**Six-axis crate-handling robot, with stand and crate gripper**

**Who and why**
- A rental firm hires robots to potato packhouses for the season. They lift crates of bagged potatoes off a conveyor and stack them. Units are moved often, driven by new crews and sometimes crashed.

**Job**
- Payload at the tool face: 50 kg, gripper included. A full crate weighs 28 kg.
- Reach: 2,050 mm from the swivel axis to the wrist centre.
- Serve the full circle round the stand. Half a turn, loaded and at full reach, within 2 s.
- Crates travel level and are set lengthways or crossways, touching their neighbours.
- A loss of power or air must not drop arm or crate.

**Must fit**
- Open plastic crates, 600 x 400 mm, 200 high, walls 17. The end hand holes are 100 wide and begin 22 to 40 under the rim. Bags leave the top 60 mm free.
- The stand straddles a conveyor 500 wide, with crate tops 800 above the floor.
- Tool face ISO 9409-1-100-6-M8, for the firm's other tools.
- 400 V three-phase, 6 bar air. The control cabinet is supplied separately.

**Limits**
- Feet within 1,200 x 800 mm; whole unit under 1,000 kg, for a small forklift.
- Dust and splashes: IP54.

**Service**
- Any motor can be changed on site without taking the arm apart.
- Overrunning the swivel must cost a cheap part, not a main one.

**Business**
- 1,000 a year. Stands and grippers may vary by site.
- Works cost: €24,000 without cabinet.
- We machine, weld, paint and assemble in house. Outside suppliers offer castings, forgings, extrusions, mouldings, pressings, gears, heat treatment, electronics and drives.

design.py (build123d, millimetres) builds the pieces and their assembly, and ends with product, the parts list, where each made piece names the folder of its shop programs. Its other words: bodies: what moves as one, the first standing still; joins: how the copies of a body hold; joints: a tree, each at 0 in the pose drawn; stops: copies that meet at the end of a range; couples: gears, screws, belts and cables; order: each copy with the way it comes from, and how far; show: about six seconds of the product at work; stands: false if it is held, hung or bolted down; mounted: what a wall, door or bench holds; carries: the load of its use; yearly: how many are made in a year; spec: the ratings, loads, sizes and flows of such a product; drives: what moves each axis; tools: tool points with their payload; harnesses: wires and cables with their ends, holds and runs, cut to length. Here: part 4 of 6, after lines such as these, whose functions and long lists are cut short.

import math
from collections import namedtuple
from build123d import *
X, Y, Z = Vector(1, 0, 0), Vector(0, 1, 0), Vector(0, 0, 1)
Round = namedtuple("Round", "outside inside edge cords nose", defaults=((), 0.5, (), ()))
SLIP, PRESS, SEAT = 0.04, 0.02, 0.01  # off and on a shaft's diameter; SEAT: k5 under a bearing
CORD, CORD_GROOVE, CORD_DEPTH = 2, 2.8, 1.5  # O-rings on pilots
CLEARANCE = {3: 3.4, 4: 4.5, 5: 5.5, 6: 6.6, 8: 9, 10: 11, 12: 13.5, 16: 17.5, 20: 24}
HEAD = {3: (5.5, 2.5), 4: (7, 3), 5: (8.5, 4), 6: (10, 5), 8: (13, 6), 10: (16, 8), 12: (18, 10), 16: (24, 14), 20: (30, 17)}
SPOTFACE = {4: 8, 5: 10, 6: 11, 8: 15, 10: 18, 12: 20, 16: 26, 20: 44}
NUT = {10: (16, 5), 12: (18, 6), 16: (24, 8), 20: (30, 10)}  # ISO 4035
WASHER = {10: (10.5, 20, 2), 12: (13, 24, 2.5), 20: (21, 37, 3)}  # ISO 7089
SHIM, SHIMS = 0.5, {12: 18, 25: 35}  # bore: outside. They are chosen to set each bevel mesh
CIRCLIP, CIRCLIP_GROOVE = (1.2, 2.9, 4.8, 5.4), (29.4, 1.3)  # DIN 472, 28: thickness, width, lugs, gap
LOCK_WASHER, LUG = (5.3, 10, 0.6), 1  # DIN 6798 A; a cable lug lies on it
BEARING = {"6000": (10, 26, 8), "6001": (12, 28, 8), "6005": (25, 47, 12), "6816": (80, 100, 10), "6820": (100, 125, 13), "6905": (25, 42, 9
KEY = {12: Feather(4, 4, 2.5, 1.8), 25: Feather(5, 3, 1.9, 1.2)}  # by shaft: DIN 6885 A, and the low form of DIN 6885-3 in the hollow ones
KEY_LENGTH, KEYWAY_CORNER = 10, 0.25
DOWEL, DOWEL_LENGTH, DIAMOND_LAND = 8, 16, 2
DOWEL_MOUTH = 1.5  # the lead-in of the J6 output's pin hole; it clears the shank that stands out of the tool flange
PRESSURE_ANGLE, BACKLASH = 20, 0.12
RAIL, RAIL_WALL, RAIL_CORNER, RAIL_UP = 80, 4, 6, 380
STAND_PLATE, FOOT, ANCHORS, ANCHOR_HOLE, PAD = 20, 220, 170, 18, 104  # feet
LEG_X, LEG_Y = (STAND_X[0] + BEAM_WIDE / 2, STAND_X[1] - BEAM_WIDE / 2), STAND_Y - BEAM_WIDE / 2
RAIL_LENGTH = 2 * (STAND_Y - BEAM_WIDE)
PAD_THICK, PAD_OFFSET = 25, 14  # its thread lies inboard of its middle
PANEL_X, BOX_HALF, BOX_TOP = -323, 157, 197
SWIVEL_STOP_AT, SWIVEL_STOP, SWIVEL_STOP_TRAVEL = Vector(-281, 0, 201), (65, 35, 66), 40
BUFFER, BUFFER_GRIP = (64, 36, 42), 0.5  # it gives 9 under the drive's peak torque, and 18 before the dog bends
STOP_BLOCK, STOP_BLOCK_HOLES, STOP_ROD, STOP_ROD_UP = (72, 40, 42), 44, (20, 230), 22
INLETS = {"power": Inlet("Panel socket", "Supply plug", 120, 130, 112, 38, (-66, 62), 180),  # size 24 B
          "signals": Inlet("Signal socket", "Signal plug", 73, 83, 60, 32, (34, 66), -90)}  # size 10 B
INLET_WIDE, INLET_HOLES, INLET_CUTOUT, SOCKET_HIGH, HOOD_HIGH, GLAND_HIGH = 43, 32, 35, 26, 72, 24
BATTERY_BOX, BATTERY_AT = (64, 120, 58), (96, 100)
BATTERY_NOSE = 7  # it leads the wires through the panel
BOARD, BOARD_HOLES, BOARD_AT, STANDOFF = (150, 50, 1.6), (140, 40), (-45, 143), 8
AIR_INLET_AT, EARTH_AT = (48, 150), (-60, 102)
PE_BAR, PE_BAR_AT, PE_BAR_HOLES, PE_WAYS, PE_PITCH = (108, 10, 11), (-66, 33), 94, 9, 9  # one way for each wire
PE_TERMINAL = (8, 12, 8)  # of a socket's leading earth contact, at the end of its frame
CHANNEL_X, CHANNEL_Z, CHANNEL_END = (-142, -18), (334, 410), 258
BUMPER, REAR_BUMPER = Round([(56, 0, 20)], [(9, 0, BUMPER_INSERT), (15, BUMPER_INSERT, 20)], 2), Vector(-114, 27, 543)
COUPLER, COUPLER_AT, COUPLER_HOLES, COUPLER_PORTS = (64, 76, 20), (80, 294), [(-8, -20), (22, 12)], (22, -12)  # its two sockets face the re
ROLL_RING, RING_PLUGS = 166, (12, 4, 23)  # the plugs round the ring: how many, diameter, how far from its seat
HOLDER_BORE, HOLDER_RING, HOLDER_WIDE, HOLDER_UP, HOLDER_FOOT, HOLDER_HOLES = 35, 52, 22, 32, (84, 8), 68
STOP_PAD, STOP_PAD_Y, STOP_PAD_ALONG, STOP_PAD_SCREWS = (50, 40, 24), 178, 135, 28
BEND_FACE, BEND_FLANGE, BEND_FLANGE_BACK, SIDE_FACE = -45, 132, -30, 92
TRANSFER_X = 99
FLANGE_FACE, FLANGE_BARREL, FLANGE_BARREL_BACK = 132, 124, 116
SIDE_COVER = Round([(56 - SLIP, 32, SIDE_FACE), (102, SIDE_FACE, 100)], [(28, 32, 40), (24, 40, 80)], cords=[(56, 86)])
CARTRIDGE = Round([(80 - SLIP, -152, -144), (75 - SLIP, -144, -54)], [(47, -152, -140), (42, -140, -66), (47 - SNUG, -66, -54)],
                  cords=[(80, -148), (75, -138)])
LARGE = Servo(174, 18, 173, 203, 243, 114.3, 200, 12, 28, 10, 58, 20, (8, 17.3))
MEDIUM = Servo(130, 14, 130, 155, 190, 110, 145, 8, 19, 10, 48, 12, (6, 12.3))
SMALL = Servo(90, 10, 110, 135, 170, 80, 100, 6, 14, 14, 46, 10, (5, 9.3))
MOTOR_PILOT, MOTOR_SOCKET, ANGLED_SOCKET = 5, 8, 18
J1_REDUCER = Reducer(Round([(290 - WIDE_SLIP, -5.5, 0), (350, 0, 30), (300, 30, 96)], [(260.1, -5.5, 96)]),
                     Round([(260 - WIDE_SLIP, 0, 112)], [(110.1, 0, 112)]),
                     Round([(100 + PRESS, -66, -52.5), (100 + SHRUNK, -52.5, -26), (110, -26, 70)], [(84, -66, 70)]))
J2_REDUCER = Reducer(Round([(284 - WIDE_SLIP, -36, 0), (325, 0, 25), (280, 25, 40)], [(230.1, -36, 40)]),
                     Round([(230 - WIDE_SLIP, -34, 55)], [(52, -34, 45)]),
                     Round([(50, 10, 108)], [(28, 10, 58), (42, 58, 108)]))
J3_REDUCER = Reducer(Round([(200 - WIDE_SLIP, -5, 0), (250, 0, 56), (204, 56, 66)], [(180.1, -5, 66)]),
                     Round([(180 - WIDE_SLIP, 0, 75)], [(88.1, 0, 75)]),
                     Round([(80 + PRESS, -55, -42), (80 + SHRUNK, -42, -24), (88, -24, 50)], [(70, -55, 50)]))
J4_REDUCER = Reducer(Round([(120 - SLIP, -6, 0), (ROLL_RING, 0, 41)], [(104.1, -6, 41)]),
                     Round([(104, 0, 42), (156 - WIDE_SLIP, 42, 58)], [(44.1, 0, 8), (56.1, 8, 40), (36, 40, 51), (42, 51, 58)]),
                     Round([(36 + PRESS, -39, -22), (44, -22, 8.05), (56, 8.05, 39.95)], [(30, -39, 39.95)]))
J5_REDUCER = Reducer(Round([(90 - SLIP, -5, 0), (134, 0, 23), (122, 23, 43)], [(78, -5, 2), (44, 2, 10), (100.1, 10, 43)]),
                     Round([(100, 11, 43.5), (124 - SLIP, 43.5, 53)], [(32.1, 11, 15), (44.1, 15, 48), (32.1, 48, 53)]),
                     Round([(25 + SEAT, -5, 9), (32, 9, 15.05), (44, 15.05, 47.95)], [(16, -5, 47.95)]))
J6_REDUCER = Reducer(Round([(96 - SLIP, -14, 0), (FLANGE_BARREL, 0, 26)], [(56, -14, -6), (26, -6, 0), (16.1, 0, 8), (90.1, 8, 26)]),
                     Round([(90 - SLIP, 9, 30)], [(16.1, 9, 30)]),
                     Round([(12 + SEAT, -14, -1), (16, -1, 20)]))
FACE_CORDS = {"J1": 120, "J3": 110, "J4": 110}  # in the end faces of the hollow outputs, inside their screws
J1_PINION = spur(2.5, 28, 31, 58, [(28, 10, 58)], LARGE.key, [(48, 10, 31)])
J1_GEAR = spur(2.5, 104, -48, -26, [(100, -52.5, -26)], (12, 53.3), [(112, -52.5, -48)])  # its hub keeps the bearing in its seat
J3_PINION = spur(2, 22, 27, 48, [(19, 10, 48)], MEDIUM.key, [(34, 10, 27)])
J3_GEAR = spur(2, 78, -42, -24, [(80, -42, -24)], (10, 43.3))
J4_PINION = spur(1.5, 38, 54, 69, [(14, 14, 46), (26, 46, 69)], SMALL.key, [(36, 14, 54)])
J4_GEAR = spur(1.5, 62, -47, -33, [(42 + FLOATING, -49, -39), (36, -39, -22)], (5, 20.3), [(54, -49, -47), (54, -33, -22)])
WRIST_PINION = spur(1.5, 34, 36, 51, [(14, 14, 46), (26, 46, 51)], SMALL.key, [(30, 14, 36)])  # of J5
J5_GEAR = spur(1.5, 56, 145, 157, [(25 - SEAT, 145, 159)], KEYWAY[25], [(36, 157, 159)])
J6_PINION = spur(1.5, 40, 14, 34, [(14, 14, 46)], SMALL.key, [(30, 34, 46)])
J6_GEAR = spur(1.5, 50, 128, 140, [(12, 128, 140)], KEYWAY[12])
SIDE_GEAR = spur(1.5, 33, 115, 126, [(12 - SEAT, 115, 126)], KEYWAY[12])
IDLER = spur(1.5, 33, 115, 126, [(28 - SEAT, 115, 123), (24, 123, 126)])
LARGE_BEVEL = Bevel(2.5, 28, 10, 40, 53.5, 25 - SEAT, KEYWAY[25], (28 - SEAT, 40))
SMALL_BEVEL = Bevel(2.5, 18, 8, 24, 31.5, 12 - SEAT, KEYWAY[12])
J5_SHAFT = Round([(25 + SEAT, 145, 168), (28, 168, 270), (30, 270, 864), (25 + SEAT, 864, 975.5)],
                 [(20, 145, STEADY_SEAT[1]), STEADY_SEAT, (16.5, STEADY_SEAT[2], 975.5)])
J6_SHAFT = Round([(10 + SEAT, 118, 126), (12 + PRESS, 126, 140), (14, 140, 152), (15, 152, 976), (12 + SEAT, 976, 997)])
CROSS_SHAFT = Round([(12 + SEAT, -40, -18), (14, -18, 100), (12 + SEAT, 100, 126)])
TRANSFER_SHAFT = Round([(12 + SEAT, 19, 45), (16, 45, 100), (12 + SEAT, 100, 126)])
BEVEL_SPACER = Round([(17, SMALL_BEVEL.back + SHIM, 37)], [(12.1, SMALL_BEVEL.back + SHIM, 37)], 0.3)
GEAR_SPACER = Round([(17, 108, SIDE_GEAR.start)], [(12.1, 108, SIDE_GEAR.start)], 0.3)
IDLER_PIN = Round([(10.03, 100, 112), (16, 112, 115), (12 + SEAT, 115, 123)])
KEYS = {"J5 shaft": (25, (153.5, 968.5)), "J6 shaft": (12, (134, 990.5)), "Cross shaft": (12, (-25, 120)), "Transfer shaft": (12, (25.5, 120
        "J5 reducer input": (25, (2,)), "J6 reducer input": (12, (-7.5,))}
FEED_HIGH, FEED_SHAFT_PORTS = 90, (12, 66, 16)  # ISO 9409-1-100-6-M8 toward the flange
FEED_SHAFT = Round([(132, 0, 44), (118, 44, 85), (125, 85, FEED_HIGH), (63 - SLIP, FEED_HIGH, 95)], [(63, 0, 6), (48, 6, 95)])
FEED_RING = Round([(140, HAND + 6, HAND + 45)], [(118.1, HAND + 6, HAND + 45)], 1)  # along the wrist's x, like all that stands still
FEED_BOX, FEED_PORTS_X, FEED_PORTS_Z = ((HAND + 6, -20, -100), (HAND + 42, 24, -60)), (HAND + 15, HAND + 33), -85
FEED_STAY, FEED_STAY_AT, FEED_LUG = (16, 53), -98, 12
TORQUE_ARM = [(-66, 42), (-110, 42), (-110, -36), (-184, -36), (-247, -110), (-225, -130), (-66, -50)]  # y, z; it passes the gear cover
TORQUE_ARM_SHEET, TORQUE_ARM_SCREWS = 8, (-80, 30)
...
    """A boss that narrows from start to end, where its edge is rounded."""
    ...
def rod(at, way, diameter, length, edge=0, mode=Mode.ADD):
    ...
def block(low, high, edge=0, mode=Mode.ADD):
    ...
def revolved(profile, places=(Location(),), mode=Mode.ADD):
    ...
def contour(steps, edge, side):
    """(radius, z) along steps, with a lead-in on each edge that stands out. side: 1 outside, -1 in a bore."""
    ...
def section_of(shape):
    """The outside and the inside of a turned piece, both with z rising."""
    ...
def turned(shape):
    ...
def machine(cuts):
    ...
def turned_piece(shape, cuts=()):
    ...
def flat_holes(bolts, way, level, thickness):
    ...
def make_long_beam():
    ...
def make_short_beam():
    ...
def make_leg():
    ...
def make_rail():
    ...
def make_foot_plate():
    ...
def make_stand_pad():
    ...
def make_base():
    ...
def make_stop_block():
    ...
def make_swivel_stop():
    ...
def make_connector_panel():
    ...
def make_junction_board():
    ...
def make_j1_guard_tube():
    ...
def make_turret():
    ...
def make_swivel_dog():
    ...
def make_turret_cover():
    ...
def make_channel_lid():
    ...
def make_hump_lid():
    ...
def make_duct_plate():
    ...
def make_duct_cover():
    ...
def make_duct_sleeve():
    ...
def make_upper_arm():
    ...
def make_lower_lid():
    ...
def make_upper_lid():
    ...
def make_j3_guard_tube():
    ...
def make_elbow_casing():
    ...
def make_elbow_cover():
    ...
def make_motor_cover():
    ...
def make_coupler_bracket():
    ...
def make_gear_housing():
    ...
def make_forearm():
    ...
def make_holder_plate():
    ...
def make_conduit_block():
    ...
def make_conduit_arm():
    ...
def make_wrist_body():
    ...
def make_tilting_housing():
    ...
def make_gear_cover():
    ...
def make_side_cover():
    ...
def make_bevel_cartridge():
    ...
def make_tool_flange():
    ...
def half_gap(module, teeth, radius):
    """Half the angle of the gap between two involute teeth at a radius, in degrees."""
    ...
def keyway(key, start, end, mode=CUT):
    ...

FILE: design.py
def spur_gear(gear):
    module, teeth = gear.module, gear.teeth
    pitch, step = module * teeth / 2, 360 / teeth
    root, tip = pitch - 1.25 * module, pitch + module
    first = max(root, pitch * math.cos(math.radians(PRESSURE_ANGLE)))
    flank = [(r, step / 2 - half_gap(module, teeth, r)) for r in (root, first, pitch, tip)]
    edges = []
    for middle in evenly(teeth):
        back, front = ([(*polar(r, middle + side * half), gear.start) for r, half in flank] for side in (-1, 1))
        edges += [Edge.make_three_point_arc(*side[1:]) for side in (back, front)]
        edges += [Edge.make_line(*side[:2]) for side in (back, front) if first > root]
        edges += [Edge.make_line(back[-1], front[-1]), Edge.make_line(front[0], (*polar(root, middle + step - flank[0][1]), gear.start))]
    outside, inside = section_of(gear.blank)
    with BuildPart() as wheel:
        revolved([(0, outside[0][1]), *dict.fromkeys((min(r, root - 1), z) for r, z in outside), (0, outside[-1][1])])
        extrude(Face(Wire(edges)), gear.end - gear.start, dir=Z)
        revolved([(0, inside[0][1]), *inside, (0, inside[-1][1])], mode=CUT)
        if gear.key:
            keyway(gear.key, inside[0][1], inside[-1][1])
    return wheel.part


def on_cone(distance, height):
    """(radius, z) of a point so far from a mitre gear's apex, and so high above its pitch cone."""
    return (distance + height) / math.sqrt(2), (height - distance) / math.sqrt(2)


def cone_length(bevel):
    return bevel.module * bevel.teeth / math.sqrt(2)


def bevel_rim(bevel):
    """The blank from the hub's end to the front face, with the apex at the origin."""
    heel = cone_length(bevel)
    toe = 1 - bevel.face / heel
    back, front = on_cone(heel, -2.2 * bevel.module), on_cone(heel * toe, bevel.module * toe)
    return [(bevel.hub / 2 - 0.5, -bevel.back), (bevel.hub / 2, 0.5 - bevel.back), (bevel.hub / 2, back[1]), back, on_cone(heel, bevel.module), front]


def bevel_front(bevel):
    """The dished front: (radius, z) where the teeth's small ends meet it."""
    toe = 1 - bevel.face / cone_length(bevel)
    return on_cone(cone_length(bevel) * toe, -1.25 * bevel.module * toe)


def bevel_bores(bevel):
    front = bevel_front(bevel)[1]
    if bevel.seat:
        return [(bevel.bore, -bevel.back, -bevel.seat[1]), (bevel.seat[0], -bevel.seat[1], front)]
    return [(bevel.bore, -bevel.back, front)]


def bevel_flank(bevel):
    """One side of a gap at the heel, from its root up: (half width, height above the pitch cone)."""
    teeth = bevel.teeth * math.sqrt(2)
    pitch = bevel.module * teeth / 2
    points = [polar(r, half_gap(bevel.module, teeth, r)) for r in (pitch + f * bevel.module for f in (-0.75, 0.2, 1.3))]
    return [(v, u - pitch) for u, v in points]


def bevel_gap(bevel, share):
    """The gap's section at a share of the way from the apex to the heel."""
    right, left = ([(side * u * share, v * share) for u, v in bevel_flank(bevel)] for side in (1, -1))
    with BuildSketch() as gap:
        with BuildLine():
            ThreePointArc(*right)
            Line(right[-1], left[-1])
            ThreePointArc(*left)
            ThreePointArc(left[0], (0, right[0][1] - 0.85 * right[0][0]), right[0])
        make_face()
    return gap.sketch


def bevel_gear(bevel):
    heel, (radius, front) = cone_length(bevel), bevel_front(bevel)
    with BuildPart() as cutter:
        for share in (0.95 - bevel.face / heel, 1.05):
            r, z = on_cone(heel * share, 0)
            with BuildSketch(Plane((r, 0, z), x_dir=Y, z_dir=(1, 0, -1))):
                add(bevel_gap(bevel, share))
        loft(ruled=True)
    with BuildPart() as wheel:
        revolved([*bevel_rim(bevel), (radius, front), *contour(bevel_bores(bevel), 0.3, -1)[::-1]])
        with PolarLocations(0, bevel.teeth, 180 / bevel.teeth):
            add(cutter.part, mode=CUT)
        keyway(bevel.key, -bevel.back, front)
    return wheel.part


def keyed_shaft(shape, name):
    diameter, places = KEYS[name]
    key = KEY[diameter]
    with BuildPart() as shaft:
        turned(shape)
        with BuildSketch(Plane.YZ.offset(diameter / 2 - key.seat)):
            with Locations(*[(0, z) for z in places]):
                SlotOverall(KEY_LENGTH, key.wide, rotation=90)
        extrude(amount=key.high, mode=CUT)
    return shaft.part


def make_j1_pinion():
    return spur_gear(J1_PINION)


def make_j1_centre_gear():
    return spur_gear(J1_GEAR)


def make_j3_pinion():
    return spur_gear(J3_PINION)


def make_j3_centre_gear():
    return spur_gear(J3_GEAR)


def make_j4_pinion():
    return spur_gear(J4_PINION)


def make_j4_gear():
    return spur_gear(J4_GEAR)


def make_wrist_pinion():
    return spur_gear(WRIST_PINION)


def make_j5_gear():
    return spur_gear(J5_GEAR)


def make_j6_pinion():
    return spur_gear(J6_PINION)


def make_j6_gear():
    return spur_gear(J6_GEAR)


def make_side_gear():
    return spur_gear(SIDE_GEAR)


def make_idler_gear():
    return spur_gear(IDLER)


def make_large_bevel_gear():
    return bevel_gear(LARGE_BEVEL)


def make_small_bevel_gear():
    return bevel_gear(SMALL_BEVEL)


def make_j5_shaft():
    return keyed_shaft(J5_SHAFT, "J5 shaft")


def make_j6_shaft():
    return keyed_shaft(J6_SHAFT, "J6 shaft")


def make_bevel_spacer():
    return turned_piece(BEVEL_SPACER)


def make_gear_spacer():
    return turned_piece(GEAR_SPACER)


def make_cross_shaft():
    return keyed_shaft(CROSS_SHAFT, "Cross shaft")


def make_transfer_shaft():
    return keyed_shaft(TRANSFER_SHAFT, "Transfer shaft")


def make_idler_pin():
    return turned_piece(IDLER_PIN)

# ======== Gripper
def make_gripper_adapter():
    return turned_piece(ADAPTER, ADAPTER_CUTS)


def make_torque_arm():
    with BuildPart() as arm:
        prism(X, TORQUE_ARM, FLANGE_FACE, FLANGE_FACE + TORQUE_ARM_SHEET, 6)
        flat_holes(BOLTS["torque arm"], X, FLANGE_FACE, TORQUE_ARM_SHEET)
        machine(TORQUE_ARM_CUTS)
    return arm.part


def make_gripper_plate():
    with BuildPart() as plate:
        prism(Z, mirrored([*PLATE_QUARTER, *[(-x, y) for x, y in reversed(PLATE_QUARTER)]]), PLATE_UNDER, PLATE_TOP, 6)
        prism(Z, VALVE_PAD, PLATE_UNDER, PLATE_TOP, 6)
        machine(PLATE_CUTS)
    return plate.part


def make_end_plate():
    with BuildPart() as plate:
        prism(Z, mirrored(END_PLATE), PLATE_UNDER, PLATE_TOP, 5)
        machine(END_PLATE_CUTS)
    return plate.part


def make_sensor_plate():
    with BuildPart() as plate:
        prism(Z, SENSOR_PLATE, DECK_FOOT, DECK, 6)
        for x, y, length, width in SENSOR_PLATE_SLOTS:
            prism(Z, corners(length, width, x, y), DECK_FOOT, DECK, 10, mode=CUT)
        for name in ("posts", "feeler guides"):
            flat_holes(right_end(name), Z, DECK_FOOT, DECK_SHEET)
        rod((*FEELER_AT, DECK_FOOT), Z, 16.5, DECK_SHEET, mode=CUT)
        machine(SENSOR_PLATE_CUTS)
    return plate.part


def make_plate_post():
    return turned_piece(POST)


def make_frame_bar():
    with BuildPart() as bar:
        Box(FRAME_BAR[0], FRAME_BAR[1], FRAME_BAR[1], align=HIGH)
        machine(FRAME_BAR_CUTS)
    return bar.part


def make_pin_block():
    with BuildPart() as guide:
        Box(*PIN_BLOCK, align=LOW)
        machine(PIN_BLOCK_CUTS)
    return guide.part


def make_rib_spacer():
    return turned_piece(RIB_SPACER)


def make_side_bar():
    with BuildPart() as bar:
        Box(SIDE_BAR[0], SIDE_BAR[1], SIDE_BAR[1], align=HIGH)
        machine(SIDE_BAR_CUTS)
    return bar.part


def make_guide_pin():
    return turned_piece(GUIDE_PIN, GUIDE_PIN_CUTS)


def make_gripper_rib():
    with BuildPart() as rib:
        prism(Z, RIB, 0, RIB_SHEET, 3)
        machine(RIB_CUTS + RIB_HOLES)
    return rib.part


def make_press_bar():
    with BuildPart() as bar:
        prism(Z, mirrored(PRESS_BAR), 0, PRESS_BAR_SHEET, 4)
        for name in ("right press", "right cones"):
            flat_holes(BOLTS[name], Z, 0, PRESS_BAR_SHEET)
    return bar.part


def make_centring_cone():
    return turned_piece(CENTRING_CONE, CENTRING_CONE_CUTS)


def make_press_spacer():
    return turned_piece(PRESS_SPACER)


def bent_strip(points, inner, outer, sheet):
    """A strip as wide as the hook, from its side view; inner and outer are the corners of its bends."""
    with BuildSketch(Plane.XZ) as side:
        add(outline(Plane.XY, points))
        for bends, radius in ((inner, HOOK_BEND), (outer, HOOK_BEND + sheet)):
            fillet([side.vertices().sort_by_distance(corner)[0] for corner in bends], radius)
    extrude(side.sketch, HOOK_WIDE / 2, both=True)


def make_crate_hook():
    back, under, lip, tip = HOOK_FACE - HOOK_SHEET, HOOK_TOP - HOOK_SHEET, HOOK_UNDER + HOOK_SHEET, HOOK_FACE + HOOK_LIP
    side = [(HOOK_TAIL, HOOK_TOP), (HOOK_TAIL, under), (back, under), (back, HOOK_UNDER), (tip, HOOK_UNDER), (tip, lip), (HOOK_FACE, lip), (HOOK_FACE, HOOK_TOP)]
    with BuildPart() as hook:
        bent_strip(side, [side[2], side[6]], [side[3], side[7]], HOOK_SHEET)
        flat_holes(BOLTS["right hook"], Z, under, HOOK_SHEET)
    return hook.part


def make_hook_link():
    outer = SLIDE_YOKE + LINK_SHEET
    side = [(HOOK_TAIL, CARRIAGE_FACE), (HOOK_TAIL, HOOK_TOP), (outer, HOOK_TOP), (outer, LINK_TOP), (SLIDE_YOKE, LINK_TOP), (SLIDE_YOKE, CARRIAGE_FACE)]
    with BuildPart() as link:
        bent_strip(side, [side[5]], [side[2]], LINK_SHEET)
        flat_holes(BOLTS["right link"], X, SLIDE_YOKE, LINK_SHEET)
        flat_holes(BOLTS["right hook"], Z, HOOK_TOP, LINK_SHEET)
    return link.part


def make_feeler_shoe():
    reach, wide, thick = FEELER_SHOE
    with BuildPart() as shoe:
        prism(Z, corners(reach + wide / 2, wide, (wide / 2 - reach) / 2), FEELER_FOOT - thick, FEELER_FOOT, 4)
        machine(FEELER_SHOE_CUTS)
    return shoe.part


def make_feeler_guide():
    with BuildPart() as guide:
        Box(*FEELER_GUIDE, align=LOW)
        machine(FEELER_GUIDE_CUTS)
    return guide.part


def make_feeler_rod():
    return turned_piece(FEELER, FEELER_CUTS)


def make_feeler_flag():
    big, small, apart = FLAG
    lean = math.degrees(math.asin((big - small) / apart))
    (x0, y0), (x1, y1) = polar(big, lean), polar(small, lean)
    with BuildPart() as flag:
        with BuildSketch():
            with BuildLine():
                ThreePointArc((-x0, y0), (0, -big), (x0, y0))
                Line((x0, y0), (x1, y1 + apart))
                ThreePointArc((x1, y1 + apart), (0, apart + small), (-x1, y1 + apart))
                Line((-x1, y1 + apart), (-x0, y0))
            make_face()
            Circle(CLEARANCE[6] / 2, mode=CUT)
        extrude(amount=FLAG_SHEET)
        machine(FLAG_CUTS)
    return flag.part


# ======== Bought parts
def threaded(bolts):
    """The tapped holes of a bought unit."""
    depth = bolts.tapped().depth
    revolved([(0, 0), (bolts.size / 2, 0), (bolts.size / 2, -depth), (0, -depth)], [aimed(p, bolts.way) for p in bolts.points], CUT)


def make_screw(size, length):
    head, key = HEAD[size]
    with BuildPart() as screw:
        revolved([(0, -length), (size / 2 - 0.5, -length), (size / 2, 0.5 - length), (size / 2, 0), (head / 2, 0),
                  (head / 2, 0.9 * size), (head / 2 - 0.1 * size, size), (0, size)])
        with BuildSketch(Plane.XY.offset(size)):
            RegularPolygon(key / 2, 6, major_radius=False)
        extrude(amount=-0.55 * size, mode=CUT)
    return screw.part


def make_nut(size):
    with BuildPart() as nut:
        with BuildSketch():
            RegularPolygon(NUT[size][0] / 2, 6, major_radius=False)
            Circle(size / 2, mode=CUT)
        extrude(amount=NUT[size][1])
    return nut.part


def plain_ring(bore, outside, width):
    with BuildPart() as ring:
        Cylinder(outside / 2, width, align=LOW)
        Hole(bore / 2)
    return ring.part


def make_washer(size):
    return plain_ring(*WASHER[size])


def make_inner_ring(number):
    bore, outside, width = BEARING[number]
    return turned_piece(Round([(bore + 0.32 * (outside - bore), 0, width)], [(bore, 0, width)], 0.3))


def make_outer_ring(number):
    """With its balls and shields, which stand back from both faces."""
    bore, outside, width = BEARING[number]
    inner, land = (bore + 0.32 * (outside - bore)) / 2 + 0.05, (outside - 0.25 * (outside - bore)) / 2
    with BuildPart() as ring:
        face = [(inner, 0.3), (land, 0.3), (land, 0), (outside / 2 - 0.3, 0), (outside / 2, 0.3)]
        revolved([*face, *[(r, width - z) for r, z in reversed(face)]])
    return ring.part


def make_lip_seal(shaft, outside, width):
    """Its open side, at z = width, faces the grease."""
    wall = min(2, (outside - shaft) / 8, width / 4)
    r, big = shaft / 2 - 0.15 * wall, outside / 2 + 0.1  # as moulded: lip and shell both press
    with BuildPart() as seal:
        revolved([(r + 0.75 * wall, 0), (big, 0), (big, width), (big - wall, width), (big - wall, wall), (r + 1.5 * wall, wall),
                  (r + 1.5 * wall, width - wall / 2), (r + wall / 2, width - wall / 2), (r, width - wall), (r, width - 1.5 * wall)])
    return seal.part


def make_circlip():
    thick, wide, lugs, gap = CIRCLIP
    outer = CIRCLIP_GROOVE[0] / 2
    with BuildPart() as ring:
        with BuildSketch():
            Circle(outer)
            with Locations((0, -0.2 * wide)):
                Circle(outer - 0.8 * wide, mode=CUT)
            with Locations((0, lugs / 2 - outer + 0.5)):
                Rectangle(gap + 8, lugs - 1)
            Circle(outer, mode=Mode.INTERSECT)
            Rectangle(gap, outer, align=(Align.CENTER, Align.MAX), mode=CUT)
            with Locations(*[(s * (gap / 2 + 2), lugs / 2 + 1 - outer) for s in (-1, 1)]):
                Circle(0.75, mode=CUT)
        extrude(amount=thick)
    return ring.part


def make_shim(bore):
    return plain_ring(bore + 0.1, SHIMS[bore], SHIM)


def make_buffer():
    wide, thick, high = BUFFER
    with BuildPart() as buffer:
        prism(Y, corners(wide, high, 0, STOP_ROD_UP), -thick / 2, thick / 2, 5)
        rod((0, -thick / 2, STOP_ROD_UP), Y, STOP_ROD[0] - BUFFER_GRIP, thick, mode=CUT)
    return buffer.part


def make_stop_pad():
    with BuildPart() as pad:
        drafted(Z, corners(*STOP_PAD[:2]), 0, STOP_PAD[2], 4, 2)
        with Locations(*spots(Z, STOP_PAD[2], both_ends([(STOP_PAD_SCREWS / 2, 0)]))):
            CounterBoreHole(CLEARANCE[5] / 2, SPOTFACE[5] / 2, STOP_PAD[2] - BOLTS["upper pad"].grip)
    return pad.part


def make_o_ring(pilot):
    with BuildPart() as ring:
        Torus(round(pilot) / 2 - CORD_DEPTH + CORD / 2, CORD / 2)
    return ring.part


def cord_groove(pilot, z):
    revolved(corners(2 * CORD_DEPTH, CORD_GROOVE, round(pilot) / 2, z), mode=CUT)


def make_key(size):
    with BuildPart() as key:
        with BuildSketch(Plane.YZ):
            SlotOverall(KEY_LENGTH, size.wide, rotation=90)
        extrude(amount=size.high)
        chamfer(key.edges().filter_by(Plane.YZ), KEYWAY_CORNER)
    return key.part


def make_dowel():
    return turned_piece(Round([(DOWEL + SEAT, 0, DOWEL_LENGTH)]))


def make_diamond_pin():
    """Its free half is a sliding fit, and bears on two lands only, across the line to the other pin."""
    half, reach = DIAMOND_LAND / 2, DOWEL / 2
    with BuildPart() as pin:
        add(turned_piece(Round([(DOWEL + PRESS, 0, DOWEL_LENGTH / 2), (DOWEL - SLIP, DOWEL_LENGTH / 2, DOWEL_LENGTH)])))
        for side in (-1, 1):
            relief = [(half, reach), (0.65 * reach, 0), (half, -reach), (DOWEL, -reach), (DOWEL, reach)]
            prism(Z, [(side * x, y) for x, y in relief], DOWEL_LENGTH / 2, DOWEL_LENGTH, mode=CUT)
    return pin.part


def motor_sockets(size):
    """Mouth and direction of the power socket and of the encoder socket."""
    if size is SMALL:
        return [(Vector(x, 0, -size.cap - MOTOR_SOCKET), -Z) for x in (-16, 16)]
    way = Y if size is LARGE else -Y
    return [(Vector(size.side / 2 + ANGLED_SOCKET, 0, 24 - size.body) - way * 4, way), (Vector(0.3 * size.side + MOTOR_SOCKET, 0, 18 - size.cap), X)]


def make_motor_stator(size):
    with BuildPart() as stator:
        with BuildSketch():
            Rectangle(size.side, size.side)
            waist = size.circle - HEAD[size.bolt][0] - 3
            Rectangle(waist, waist, rotation=45, mode=Mode.INTERSECT)
        extrude(amount=-size.body)
        prism(Z, corners(size.side, size.side), -size.flange, 0, size.side / 9)
        turned(Round([(size.pilot - SLIP, -1, MOTOR_PILOT)]))
        cord_groove(size.pilot, MOTOR_PILOT / 2)
        rod(Z * -size.body, Z, size.side / 2 + 1, size.body - size.flange - 8, mode=CUT)
        Hole(size.shaft / 2 + 3.05)
        with PolarLocations(size.circle / 2, 4, 45):
            Hole(CLEARANCE[size.bolt] / 2)
        if size is not SMALL:
            at, way = motor_sockets(size)[0]
            rod(at, -way, 22, MOTOR_SOCKET)
            prism(X, corners(26, 28, at.Y - 17 * way.Y, at.Z), size.side / 2 - 4, at.X + 13, 4)
    return stator.part


def shaft_end(size):
    return size.seat + WASHER[size.thread][2] + NUT[size.thread][1] + 1


def make_motor_rotor(size):
    tip = shaft_end(size)
    with BuildPart() as rotor:
        turned(Round([(size.shaft, -size.brake - 12, 4 - size.body), (size.side / 2, 4 - size.body, -size.flange - 10),
                      (size.shaft + 6, -size.flange - 10, size.collar), (size.shaft - PRESS, size.collar, size.seat - 1), (size.thread, size.seat - 1, tip)]))
        keyway((size.key[0], size.key[1] - 0.3), size.collar + 3, size.seat - 4, Mode.ADD)
    return rotor.part


def make_motor_brake(size):
    return turned_piece(Round([(0.86 * size.side, -size.brake, -size.body)], [(size.shaft + 0.1, -size.brake, -size.body)]))


def make_motor_encoder(size):
    with BuildPart() as cap:
        turned(Round([(max(0.6 * size.side, 66), -size.cap, -size.brake)], (), 3))
        rod(Z * -size.brake, -Z, size.shaft + 1, 14, mode=CUT)
        for at, way in motor_sockets(size)[size is not SMALL:]:
            rod(at, -way, 18, MOTOR_SOCKET + 4)
    return cap.part


def make_reducer_case(unit, bolts, through, plugs=None):
    with BuildPart() as case:
        turned(unit.case)
        cord_groove(unit.case.outside[0][0], -MOTOR_PILOT / 2)
        if through:
            machine([bolts.seats(bolts.size + 2), bolts.drilled()._replace(kind="seat", depth=bolts.grip)])
        else:
            threaded(bolts)
        if plugs:
            count, diameter, height = plugs
            for angle in evenly(count, 15):
                out = Vector(*polar(1, angle))
                rod(out * unit.case.outside[-1][0] / 2 + Z * height, -out, diameter, 1, mode=CUT)
    return case.part


def make_reducer_output(unit, bolts, cord=0, dowel=None):
    with BuildPart() as output:
        turned(unit.output)
        if dowel:
            rod(dowel, -Z, DOWEL, DOWEL_LENGTH / 2 + 1.5, mode=CUT)
            revolved([(0, 0), (DOWEL / 2 + DOWEL_MOUTH, 0), (DOWEL / 2, -DOWEL_MOUTH), (0, -DOWEL_MOUTH)], [Pos(dowel)], CUT)
        if cord:
            revolved(corners(CORD_GROOVE, 2 * CORD_DEPTH, (cord + CORD) / 2 - CORD_DEPTH, unit.output.outside[-1][2]), mode=CUT)
        threaded(bolts)
    return output.part


def make_reducer_input(unit, key):
    """The input sleeve, with the key for its gear."""
    d, start, end = [step for step in unit.input.outside if step[0] / 2 < key[1]][-1]
    with BuildPart() as sleeve:
        turned(unit.input)
        block((d / 2 - 1.5, -key[0] / 2, start + 2), (key[1] - 0.3, key[0] / 2, end - 2))
    return sleeve.part


def make_j2_input():
    with BuildPart() as sun:
        turned(J2_REDUCER.input)
        keyway(LARGE.key, LARGE.collar, LARGE.seat)
    return sun.part


def make_inlet_socket(inlet):
    insert, reach = (inlet.cutout - 10, INLET_CUTOUT - 3), inlet.hood / 2 + 20
    with BuildPart() as socket:
        prism(Z, corners(inlet.holes + 10, INLET_WIDE), 0, 4, 3)
        prism(Z, corners(inlet.hood, INLET_WIDE), 4, SOCKET_HIGH, 5)
        prism(Z, corners(inlet.cutout, INLET_CUTOUT), -6, 0, 3, 0.5)
        prism(Z, corners(*PE_TERMINAL[:2], inlet.cutout / 2 - PE_TERMINAL[0]), -6 - PE_TERMINAL[2], -6, 1)
        with GridLocations(inlet.holes, INLET_HOLES, 2, 2):
            Hole(CLEARANCE[4] / 2)
        prism(Z, corners(*insert), SOCKET_HIGH - 12, SOCKET_HIGH, 3, mode=CUT)
        for y in (-INLET_WIDE / 2 - 2, INLET_WIDE / 2):  # the locking lever, shut
            prism(Y, [(-8, 8), (8, 8), (reach, 30), (reach, 42), (-8, 42)], y, y + 2, 3)
        rod((reach - 6, -INLET_WIDE / 2, 36), Y, 8, INLET_WIDE)
    return socket.part


def make_inlet_plug(inlet):
    with BuildPart() as plug:
        prism(Z, corners(inlet.hood, INLET_WIDE), 0, 18, 10)
        drafted(Z, corners(inlet.hood, INLET_WIDE), 18, HOOD_HIGH, 10, 5)
        prism(Z, corners(inlet.cutout - 10, INLET_CUTOUT - 3), -12, 0, 3)
        rod(Z * (HOOD_HIGH - 5), Z, inlet.gland, GLAND_HIGH + 5, 2)
    return plug.part


def make_earth_bar():
    with BuildPart() as bar:
        Box(*PE_BAR, align=LOW)
        with GridLocations(PE_BAR_HOLES, 0, 2, 1):
            Hole(CLEARANCE[5] / 2)
        with Locations(Z * PE_BAR[2]), GridLocations(PE_PITCH, 0, PE_WAYS, 1):
            Hole(2.6, PE_BAR[2] - 2)
        with BuildSketch(across(Y, -PE_BAR[1] / 2)), Locations((0, PE_BAR[2] / 2)), GridLocations(PE_PITCH, 0, PE_WAYS, 1):
            Circle(3)  # the heads of its clamping screws
        extrude(amount=3)
    return bar.part


def make_battery_box():
    with BuildPart() as box:
        drafted(Z, corners(*BATTERY_BOX[:2]), 0, BATTERY_BOX[2], 8, 3)
        prism(Z, corners(20, BATTERY_BOX[1] + 24), 0, 4, 4)
        with GridLocations(0, BATTERY_BOX[1] + 12, 1, 2):
            Hole(CLEARANCE[4] / 2)
        rod((0, 0, 0), -Z, 15.6, BATTERY_NOSE)
    return box.part


def make_bulkhead(bore):
    """An M16 x 1.5 feed-through for a hose or a plug; its collar bears on z = 0."""
    with BuildPart() as union:
        with BuildSketch():
            RegularPolygon(10, 6, major_radius=False)
        extrude(amount=6)
        turned(Round([(16, -BULKHEAD, 0), (14, 0, BULKHEAD)]))
        if bore:
            Hole(bore / 2)
    return union.part


def make_bus_coupler():
    with BuildPart() as unit:
        drafted(Z, corners(*COUPLER[:2]), 0, COUPLER[2], 6, 3)
        bolts = BOLTS["coupler"].seen_from(COUPLER_SEAT)
        machine([bolts.seats(8), bolts.drilled()])
        for y in COUPLER_PORTS:
            rod((4 - COUPLER[0] / 2, y, COUPLER[2] / 2), -X, 14, 4 + MOTOR_SOCKET)
    return unit.part


def make_conduit_holder():
    with BuildPart() as holder:
        prism(Z, corners(HOLDER_WIDE, HOLDER_FOOT[0]), 0, HOLDER_FOOT[1], 5)
        prism(Z, corners(HOLDER_WIDE - 4, 30), 0, HOLDER_UP)
        rod((-HOLDER_WIDE / 2, 0, HOLDER_UP), X, HOLDER_RING, HOLDER_WIDE, 2)
        rod((-HOLDER_WIDE / 2, 0, HOLDER_UP), X, HOLDER_BORE, HOLDER_WIDE, mode=CUT)
        with GridLocations(0, HOLDER_HOLES, 1, 2):
            Hole(CLEARANCE[6] / 2)
    return holder.part


def make_feed_shaft():
    """The turning part of the feed-through, with a flat for its two ports."""
    x, y, z = FEED_SHAFT_PORTS
    with BuildPart() as shaft:
        turned(FEED_SHAFT)
        block((-2 * x, y - 10, z - x), (2 * x, y, z + x), 1)
        bolts = BOLTS["feed-through"]
        machine([bolts.seats(FEED_HIGH - bolts.grip + 1), bolts.drilled()._replace(kind="seat", depth=bolts.grip)])
        rod(ADAPTER_DOWEL, Z, DOWEL, DOWEL_LENGTH / 2 + 1, mode=CUT)
        rod(TOOL_DOWEL + Z * FEED_HIGH, -Z, DOWEL, DOWEL_LENGTH / 2 + 1, mode=CUT)
        threaded(UNIT_THREADS["Feed-through shaft"])
    return shaft.part


def make_feed_ring():
    """The standing part, with its port box and the stay that keeps it from turning."""
    (diameter, length), foot = FEED_STAY, BOLTS["stay"].points[0]
    with BuildPart() as ring:
        add(turned_piece(FEED_RING).moved(ALONG_X[0]))
        block(*FEED_BOX, 2)
        block((foot.X + length - FEED_LUG, foot.Y, -diameter / 2), (foot.X + length, 4 - FEED_RING.outside[0][0] / 2, diameter / 2))
        rod(foot, X, diameter, length)
        rod(foot, X, CLEARANCE[6], length, mode=CUT)
    return ring.part


def make_press_cylinder():
    """It stands on its front face; the ports face -x."""
    with BuildPart() as body:
        prism(Z, corners(CYLINDER, CYLINDER), 0, CYLINDER_LENGTH, 5)
        rod(Z * (CYLINDER_LENGTH - 2), Z, 36, 5, 1)
        rod((0, 0, 0), Z, CYLINDER_ROD + 0.1, 16, mode=CUT)
        rod(Z * 16, Z, 32, PRESS_STROKE + 10, mode=CUT)
        threaded(UNIT_THREADS["Press cylinder"])
    return body.part


def make_press_piston():
    with BuildPart() as piston:
        turned(Round([(CYLINDER_ROD, -ROD_OUT, 16 + PRESS_STROKE), (31.9, 16 + PRESS_STROKE, 26 + PRESS_STROKE)]))
        threaded(UNIT_THREADS["Press piston"])
    return piston.part


def make_hook_cylinder():
    middle = PLATE_TOP + SLIDE[2] / 2
    with BuildPart() as body:
        prism(X, corners(*SLIDE[1:], 0, middle), SLIDE_X, SLIDE_X + SLIDE[0], 3)
        for y in (-SLIDE_RODS, SLIDE_RODS):
            rod((SLIDE_X, y, middle), X, 16.1, SLIDE[0], mode=CUT)
            prism(X, corners(5, 8, y / 2, PLATE_TOP + SLIDE[2]), SLIDE_X, SLIDE_X + SLIDE[0], mode=CUT)  # grooves for the switches
        rod((SLIDE_X + 40, 0, middle), X, 25, HOOK_STROKE + 10, mode=CUT)
        rod((SLIDE_X + 40, 0, middle), X, 10.1, SLIDE[0], mode=CUT)
        threaded(UNIT_THREADS["Hook cylinder"])
    return body.part


def make_hook_yoke():
    middle = PLATE_TOP + SLIDE[2] / 2
    piston = SLIDE_X + 40
    with BuildPart() as yoke:
        prism(X, corners(SLIDE[1] - 4, SLIDE[2] - 4, 0, middle), SLIDE_YOKE - 14, SLIDE_YOKE, 3)
        for y in (-SLIDE_RODS, SLIDE_RODS):
            rod((SLIDE_X, y, middle), X, 16, SLIDE_YOKE - SLIDE_X - 10)
        rod((piston, 0, middle), X, 24.9, 10)
        rod((piston, 0, middle), X, 10, SLIDE_YOKE - piston - 5)
        threaded(UNIT_THREADS["Hook yoke"])
    return yoke.part


def rail_section(play=0):
    """The rail across its length, with a raceway in each side."""
    half, top, face = HOOK_RAIL[1] / 2 + play, PLATE_UNDER, PLATE_UNDER - HOOK_RAIL[2] - play
    side = [(half, top), (half, face + 5), (half - 1.5, face + 3.5), (half, face + 2), (half, face)]
    return [*side, *[(-y, z) for y, z in reversed(side)]]


def make_hook_rail():
    with BuildPart() as rail:
        prism(X, rail_section(), HOOK_RAIL_X - HOOK_RAIL[0] / 2, HOOK_RAIL_X + HOOK_RAIL[0] / 2)
        threaded(UNIT_THREADS["Hook rail"])
    return rail.part


def make_hook_carriage():
    start, end = CARRIAGE_X - CARRIAGE[0] / 2, CARRIAGE_X + CARRIAGE[0] / 2
    with BuildPart() as carriage:
        block((start, -CARRIAGE[1] / 2, CARRIAGE_FACE), (end, CARRIAGE[1] / 2, PLATE_UNDER - 3.4), 0.5)
        prism(X, rail_section(0.05), start, end, mode=CUT)
        threaded(UNIT_THREADS["Hook carriage"])
    return carriage.part


def housed(name, size):
    block((-size[0] / 2, -size[1] / 2, 0), (size[0] / 2, size[1] / 2, size[2]), 2)
    threaded(UNIT_THREADS[name])


def make_valve_terminal():
    with BuildPart() as terminal:
        housed("Valve terminal", VALVES)
        with Locations((0, 0, VALVES[2])):  # seams between the valves
            with GridLocations(VALVES[0] / 6, 0, 5, 1):
                Box(1.5, VALVES[1], 8, mode=CUT)
    return terminal.part


def make_input_module():
    with BuildPart() as module:
        housed("Input module", INPUTS)
        with BuildSketch(across(Y, -INPUTS[1] / 2)):
            with Locations((0, INPUTS[2] / 2)):
                with GridLocations(INPUT_PITCH, 0, 12, 1):
                    Circle(5)
        extrude(amount=3)
    return module.part


def make_tie_mount():
    with BuildPart() as mount:
        prism(Z, corners(*TIE_MOUNT[:2]), 0, TIE_MOUNT[2], 3)
        prism(Y, corners(5.4, 2, 0, TIE_MOUNT[2] - 2.5), -TIE_MOUNT[1] / 2, TIE_MOUNT[1] / 2, mode=CUT)
        with Locations(Z * TIE_MOUNT[2]):
            CounterBoreHole(CLEARANCE[4] / 2, SPOTFACE[4] / 2, TIE_MOUNT[2] - 2)
    return mount.part


def make_sensor(name, size):
    with BuildPart() as sensor:
        housed(name, size)
    return sensor.part


def make_feeler_switch():
    with BuildPart() as switch:
        block((-9, 0, -20), (9, FEELER_SWITCH, 20), 1)
        rod((0, 0, 0), Y, CLEARANCE[5], FEELER_SWITCH, mode=CUT)
    return switch.part


# ======== Places and names of the copies
BOARD_SEAT = aimed((PANEL_OUT + STANDOFF, *BOARD_AT), X)
STOP_ROD_SEAT = aimed(SWIVEL_STOP_AT + (0, -STOP_ROD[1] / 2, STOP_ROD_UP), Y)

SEAL_SEATS = {  # place, body, and the piece that it is pressed into
    "J1": (TURRET * aimed(Z * 349, -Z), "turret", "Turret"), "J3": (ELBOW * aimed(Y * 16, Y), "elbow", "Elbow casing"),
    "J4": (FORE * aimed(J4_END, -X), "forearm", "J4 reducer output"), "J5": (APEX * Pos(0, 0, -74), "forearm", "Bevel cartridge"),
    "J6": (SHAFTS * Pos(0, 0, J5_SHAFT.inside[0][2]) * OVER, "J5 shaft", "J5 shaft"),
}


def pinned(frame, at, way, toward=None):
    """The place of a dowel that stands half out of a face, toward way. Its x points to the other pin of the pair."""
    return frame * Plane(at - way * DOWEL_LENGTH / 2, x_dir=toward - at, z_dir=way).location if toward is not None else frame * aimed(at - way * DOWEL_LENGTH / 2, way)


PIN_PAIRS = {"gear housing": (ELBOW, GEARBOX_DOWELS, X, "elbow", "Elbow casing"), "wrist": (FORE, WRIST_DOWELS, -X, "forearm", "Wrist body"),
             "dog": (TURRET, DOG_DOWELS, -Z, "turret", "Turret")}  # the second pin of each is relieved to a diamond
DOWELS = {  # place, body, and the piece that it is pressed into
    **{name: (pinned(frame, pair[0], way), body, seat) for name, (frame, pair, way, body, seat) in PIN_PAIRS.items()},
    "plate": (pinned(TOOL, ADAPTER_DOWEL + Z * PLATE_TOP, -Z), "gripper", "Gripper adapter"),
}
DIAMOND_PINS = {
    **{name: (pinned(frame, pair[1], way, pair[0]), body, seat) for name, (frame, pair, way, body, seat) in PIN_PAIRS.items()},
    **{name: (pinned(frame, at, way, Z * at.Z), "gripper", seat) for name, frame, at, way, seat in (  # each of these has a spigot for its partner
        ("flange", FLANGE, FLANGE_DOWEL - Z, -Z, "Tool flange"), ("feed-through", TOOL, TOOL_DOWEL + Z * FEED_HIGH, Z, "Feed-through shaft"),
        ("adapter", TOOL, ADAPTER_DOWEL, Z, "Gripper adapter"))},
}
LARGE_BEVELS, SMALL_BEVELS = [APEX, BEND_INPUT * OVER], [APEX, CROSS, TRANSFER * OVER, FLANGE_INPUT * OVER]
J5_INPUT, J6_INPUT = BEND_INPUT * Pos(0, 0, -BEND_FACE), FLANGE_INPUT * Pos(0, 0, FLANGE_FACE - TRANSFER_X)
KEYED_AXES = (SHAFTS, SHAFTS, CROSS, TRANSFER, J5_INPUT, J6_INPUT)
KEY_SEATS = {shaft: [axis * Pos(d / 2 - key.seat, 0, z) for axis, (d, places) in zip(KEYED_AXES, KEYS.values()) if d == shaft for z in places]
             for shaft, key in KEY.items()}
PRESS_SEATS = [end * Pos(*at, PLATE_TOP) for end in ENDS for at in mirrored([CYLINDER_AT])]
BEARINGS = {  # number, place, body of the inner ring, body of the outer ring
    "J1": ("6820", TURRET * Pos(0, 0, 325), "J1 input", "turret"),
    "J3": ("6816", ELBOW * aimed(Y * 25, Y), "J3 input", "elbow"),
    "J6 gear": ("6000", SHAFTS * Pos(0, 0, J6_SHAFT.outside[0][1]), "J6 shaft", "elbow"),
    "J5 gear": ("6905", SHAFTS * Pos(0, 0, J5_GEAR.blank.inside[0][2]), "J5 shaft", "J4 input"),
    "cartridge back": ("6005", APEX * Pos(0, 0, CARTRIDGE.inside[0][1]), "J5 shaft", "forearm"),
    "cartridge front": ("6005", APEX * Pos(0, 0, CARTRIDGE.inside[2][1]), "J5 shaft", "forearm"),
    "J6 shaft": ("6001", SHAFTS * Pos(0, 0, J6_SHAFT.outside[-1][1]), "J6 shaft", "J5 shaft"),
    "side cover": ("6001", CROSS * Pos(0, 0, CROSS_SHAFT.outside[0][1]), "cross shaft", "forearm"),
    "cross shaft": ("6001", CROSS * Pos(0, 0, CROSS_SHAFT.outside[2][1]), "cross shaft", "wrist"),
    "transfer inner": ("6001", TRANSFER * Pos(0, 0, BEVEL_SPACER.outside[0][2]), "transfer shaft", "wrist"),
    "transfer outer": ("6001", TRANSFER * Pos(0, 0, TRANSFER_SHAFT.outside[2][1]), "transfer shaft", "wrist"),
    "idler": ("6001", IDLER_AXIS * Pos(0, 0, IDLER.start), "wrist", "idler"),
}
CARRIED_BY = {"J1": "turret", "J2": "turret", "J3": "elbow", "J4": "elbow", "J5": "elbow", "J6": "elbow"}
O_RINGS = {  # pilot, place, body
    **{f"{joint} motor": (round(m.size.pilot), STATOR[joint] * Pos(0, 0, MOTOR_PILOT / 2), CARRIED_BY[joint]) for joint, m in MOTORS.items()},
    **{name: (round(unit.case.outside[0][0]), BOLTS[name].frame * seat * Pos(0, 0, -MOTOR_PILOT / 2), BOLTS[name].body) for name, unit, seat in (
        ("J1 case", J1_REDUCER, J1_SEAT), ("J2 case", J2_REDUCER, J2_SEAT), ("J3 case", J3_REDUCER, J3_SEAT),
        ("J4 case", J4_REDUCER, J4_SEAT), ("J5 case", J5_REDUCER, J5_SEAT), ("J6 case", J6_REDUCER, J6_SEAT))},
    **{f"{joint} output": (FACE_CORDS[joint], b.frame * aimed(end + b.way * (CORD / 2 - CORD_DEPTH), b.way), b.body)
       for joint, end in zip(FACE_CORDS, (J1_END, J3_END, J4_END)) for b in [BOLTS[f"{joint} output"]]},
    **{name: (pilot, APEX * Pos(0, 0, z), "forearm") for name, (pilot, z) in zip(("cartridge back", "cartridge front"), CARTRIDGE.cords)},
    **{"side cover": (pilot, WRIST * aimed(Y * z, Y), "forearm") for pilot, z in SIDE_COVER.cords},
}


def at_each(piece, places):
    return [place * piece for place in places]


def screw_places(size, length):
    return [b.frame * aimed(p + b.way * b.washer, b.way) for b in BOLTS.values() if (b.size, b.length) == (size, length) for p in b.heads()]


def washer_places(size):
    return [b.frame * aimed(p, b.way) for b in WASHED.values() if b.size == size for p in b.heads()]


def bearing_places(number):
    return [place for kind, place, _, _ in BEARINGS.values() if kind == number]


def on_shaft_ends(thread, beyond):
    return [ROTOR[joint] * Pos(0, 0, m.size.seat + beyond) for joint, m in MOTORS.items() if m.size.thread == thread]


def numbered(groups):
    """From {group: (piece, count)} to {group: its copies' names}, counting each piece on."""
    names, used = {}, {}
    for group, (piece, count) in groups.items():
        first = used.get(piece, 0)
        names[group], used[piece] = [f"{piece}-{first + k + 1}" for k in range(count)], first + count
    return names


def copies(piece, *numbers):
    return [f"{piece}-{n}" for n in numbers]


def firsts(*pieces):
    return [f"{piece}-1" for piece in pieces]


SIZE_NAME = {LARGE: "Large", MEDIUM: "Medium", SMALL: "Small"}
SCREWS = numbered({name: (b.piece(), len(b.points)) for name, b in BOLTS.items()})
INNER, OUTER = (numbered({name: (f"Bearing {b[0]} {ring} ring", 1) for name, b in BEARINGS.items()}) for ring in ("inner", "outer"))
CORDS = numbered({name: (f"O-ring {pilot - 3}", 1) for name, (pilot, _, _) in O_RINGS.items()})
SEALING_RINGS = numbered({name: ("Sealing ring", len(b.points)) for name, b in GREASE_PORTS.items()})
HARD_WASHERS = numbered({name: ({8: "Hard washer", 10: "Large hard washer"}[b.size], len(b.points)) for name, b in WASHED.items()})
PINS, DIAMONDS = (numbered({name: (piece, 1) for name in pins}) for piece, pins in (("Dowel", DOWELS), ("Diamond pin", DIAMOND_PINS)))
EARTH_WASHERS = numbered({name: ("Earth lock washer", 1) for name in EARTHS})
UNDER_HEADS = {**SEALING_RINGS, **HARD_WASHERS, **EARTH_WASHERS, **{f"pin {n}": [f"Wide washer-{n}"] for n, _ in enumerate(GUIDE_PINS_AT, 1)}}
VENT_PLUGS = copies("Vent plug", *range(1, 2 * len(ARM_VENTS) + 1))
STATORS, BRAKES, ENCODERS, ROTORS = (numbered({joint: (f"{SIZE_NAME[m.size]} motor {part}", 1) for joint, m in MOTORS.items()})
                                     for part in ("stator", "brake", "encoder", "rotor"))
NUTS, WASHERS = (numbered({joint: (f"{part} M{m.size.thread}", 1) for joint, m in MOTORS.items()}) for part in ("Nut", "Washer"))
PINIONS = {"J1": "J1 pinion-1", "J2": "J2 reducer input-1", "J3": "J3 pinion-1", "J4": "J4 pinion-1", "J5": "Wrist pinion-1", "J6": "J6 pinion-1"}
FOUR, EIGHT, SIDES = range(1, 5), range(1, 9), {"right": 1, "left": 2}

if __name__ == "__main__":
    assembly = Compound(children=[
        *at_each(make_long_beam(), BEAMS[::2]),  # Long beam
        *at_each(make_short_beam(), BEAMS[1::2]),  # Short beam
        *at_each(make_leg(), [Pos(x, y, STAND_PLATE) * Rot(0, 0, 180 * (y > 0)) * Rot(0, -90, 0) for x, y in LEGS]),  # Leg
        *at_each(make_rail(), [Pos(x, -RAIL_LENGTH / 2, RAIL_UP) * Rot(0, 0, 90) for x in LEG_X]),  # Rail
        *at_each(make_foot_plate(), [Pos(x, y, 0) for x, y in LEGS]),  # Foot plate
        *at_each(make_stand_pad(), [BASE * Pos(p - Z * PAD_THICK) * Rot(0, 0, 180 * (p.Y < 0)) for p in BOLTS["base"].points]),  # Stand pad
        BASE * make_base(),  # Base-1
        BASE * make_connector_panel(),  # Connector panel-1
        BASE * make_j1_guard_tube(),  # J1 guard tube-1
        BASE * BOARD_SEAT * make_junction_board(),  # Junction board-1
        BASE * aimed((PANEL_X, *PE_BAR_AT), X) * make_earth_bar(),  # Earth bar-1
        *at_each(plain_ring(3, 4.2 + PRESS, STANDOFF), [BASE * aimed(p - X * STANDOFF, X) for p in BOLTS["board"].points]),  # Standoff
        BASE * INLET_SEATS["power"] * make_inlet_socket(INLETS["power"]),  # Panel socket-1
        BASE * INLET_SEATS["power"] * Pos(0, 0, SOCKET_HIGH) * make_inlet_plug(INLETS["power"]),  # Supply plug-1
        BASE * INLET_SEATS["signals"] * make_inlet_socket(INLETS["signals"]),  # Signal socket-1
        BASE * INLET_SEATS["signals"] * Pos(0, 0, SOCKET_HIGH) * make_inlet_plug(INLETS["signals"]),  # Signal plug-1
        *at_each(make_stop_block(), [BASE * seat for seat in STOP_BLOCK_SEATS]),  # Stop block
        *at_each(make_buffer(), [BASE * seat for seat in BUFFER_SEATS]),  # Buffer
        BASE * STOP_ROD_SEAT * turned_piece(Round([(STOP_ROD[0] + SEAT, 0, STOP_ROD[1])])),  # Stop rod-1
        BASE * Pos(SWIVEL_STOP_AT) * make_swivel_stop(),  # Swivel stop-1
        BASE * aimed((PANEL_OUT, *BATTERY_AT), -X) * make_battery_box(),  # Battery box-1
        *at_each(make_bulkhead(6), [BASE * aimed((PANEL_OUT, *AIR_INLET_AT), -X), ELBOW * aimed(OUTLETS[0], -Y)]),  # Air union
        BASE * aimed((PANEL_X, *AIR_INLET_AT), X) * make_nut(16),  # Nut M16-1
        ELBOW * aimed(OUTLETS[1], -Y) * make_bulkhead(0),  # Tool socket-1
        *at_each(plain_ring(*LOCK_WASHER), [b.frame * aimed(b.points[0], b.way) for b in EARTHS.values()]),  # Earth lock washer
        TURRET * make_turret(),  # Turret-1
        TURRET * make_swivel_dog(),  # Swivel dog-1
        TURRET * make_turret_cover(),  # Turret cover-1
        TURRET * make_channel_lid(),  # Channel lid-1
        TURRET * HUMP_SIDE * make_hump_lid(),  # Hump lid-1
        TURRET * make_duct_plate(),  # Duct plate-1
        TURRET * make_duct_cover(),  # Duct cover-1
        TURRET * aimed(SHOULDER + Y * CHANNEL_END, Y) * make_duct_sleeve(),  # Duct sleeve-1
        TURRET * BUMPER_SEAT * turned_piece(BUMPER),  # Bumper-1
        ARM * make_upper_arm(),  # Upper arm-1
        ARM * make_lower_lid(),  # Lower lid-1
        ARM * make_upper_lid(),  # Upper lid-1
        ARM * aimed(HEAD_AT, Y) * make_j3_guard_tube(),  # J3 guard tube-1
        ELBOW * make_elbow_casing(),  # Elbow casing-1
        ELBOW * make_motor_cover(),  # Motor cover-1
        ELBOW * make_gear_housing(),  # Gear housing-1
        *at_each(make_stop_pad(), [*[ELBOW * seat for seat in PAD_SEATS], TURRET * FRONT_PAD_SEAT]),  # Stop pad
        ELBOW * ROOF * make_elbow_cover(),  # Elbow cover-1
        ELBOW * make_coupler_bracket(),  # Coupler bracket-1
        ELBOW * COUPLER_SEAT * make_bus_coupler(),  # Bus coupler-1
        FORE * make_forearm(),  # Forearm-1
        ELBOW * make_holder_plate(),  # Holder plate-1
        FORE * make_conduit_block(),  # Conduit block-1
        FORE * make_conduit_arm(),  # Conduit arm-1
        *at_each(make_conduit_holder(), [frame * place for frame, place in HOLDERS]),  # Conduit holder
        WRIST * make_wrist_body(),  # Wrist body-1
        WRIST * aimed((0, 0, 0), Y) * make_side_cover(),  # Side cover-1
        APEX * make_bevel_cartridge(),  # Bevel cartridge-1
        TILT * make_tilting_housing(),  # Tilting housing-1
        TILT * make_gear_cover(),  # Gear cover-1
        FLANGE * make_tool_flange(),  # Tool flange-1
        *at_each(make_motor_stator(LARGE), [STATOR[j] for j in ("J1", "J2")]),  # Large motor stator
        *at_each(make_motor_brake(LARGE), [STATOR[j] for j in ("J1", "J2")]),  # Large motor brake
        *at_each(make_motor_encoder(LARGE), [STATOR[j] for j in ("J1", "J2")]),  # Large motor encoder
        *at_each(make_motor_rotor(LARGE), [ROTOR[j] for j in ("J1", "J2")]),  # Large motor rotor
        *at_each(make_motor_stator(MEDIUM), [STATOR[j] for j in ("J3",)]),  # Medium motor stator
        *at_each(make_motor_brake(MEDIUM), [STATOR[j] for j in ("J3",)]),  # Medium motor brake
        *at_each(make_motor_encoder(MEDIUM), [STATOR[j] for j in ("J3",)]),  # Medium motor encoder
        *at_each(make_motor_rotor(MEDIUM), [ROTOR[j] for j in ("J3",)]),  # Medium motor rotor
        *at_each(make_motor_stator(SMALL), [STATOR[j] for j in ("J4", "J5", "J6")]),  # Small motor stator
        *at_each(make_motor_brake(SMALL), [STATOR[j] for j in ("J4", "J5", "J6")]),  # Small motor brake
        *at_each(make_motor_encoder(SMALL), [STATOR[j] for j in ("J4", "J5", "J6")]),  # Small motor encoder
        *at_each(make_motor_rotor(SMALL), [ROTOR[j] for j in ("J4", "J5", "J6")]),  # Small motor rotor
        TURRET * J1_SEAT * make_reducer_case(J1_REDUCER, own("J1 case", J1_SEAT), True),  # J1 reducer case-1
        BASE * J1_SEAT * make_reducer_output(J1_REDUCER, UNIT_THREADS["J1 reducer output"], FACE_CORDS["J1"]),  # J1 reducer output-1
        TURRET * J1_SEAT * make_reducer_input(J1_REDUCER, J1_GEAR.key),  # J1 reducer input-1
        TURRET * J2_SEAT * make_reducer_case(J2_REDUCER, own("J2 case", J2_SEAT), True),  # J2 reducer case-1
        ARM * J2_OUT * make_reducer_output(J2_REDUCER, UNIT_THREADS["J2 reducer output"]),  # J2 reducer output-1
        ROTOR["J2"] * make_j2_input(),  # J2 reducer input-1
        ELBOW * J3_SEAT * make_reducer_case(J3_REDUCER, own("J3 case", J3_SEAT), True),  # J3 reducer case-1
        ARM * J3_OUT * make_reducer_output(J3_REDUCER, UNIT_THREADS["J3 reducer output"], FACE_CORDS["J3"]),  # J3 reducer output-1
        ELBOW * J3_SEAT * make_reducer_input(J3_REDUCER, J3_GEAR.key),  # J3 reducer input-1
        ELBOW * J4_SEAT * make_reducer_case(J4_REDUCER, own("J4 case", J4_SEAT), False, RING_PLUGS),  # J4 reducer case-1
        FORE * J4_OUT * make_reducer_output(J4_REDUCER, UNIT_THREADS["J4 reducer output"], FACE_CORDS["J4"]),  # J4 reducer output-1
        ELBOW * J4_SEAT * make_reducer_input(J4_REDUCER, J4_GEAR.key),  # J4 reducer input-1
        WRIST * J5_SEAT * make_reducer_case(J5_REDUCER, own("J5 case", J5_SEAT), False),  # J5 reducer case-1
        TILT * J5_SEAT * make_reducer_output(J5_REDUCER, UNIT_THREADS["J5 reducer output"]),  # J5 reducer output-1
        J5_INPUT * keyed_shaft(J5_REDUCER.input, "J5 reducer input"),  # J5 reducer input-1
        TILT * J6_SEAT * make_reducer_case(J6_REDUCER, own("J6 case", J6_SEAT), True),  # J6 reducer case-1
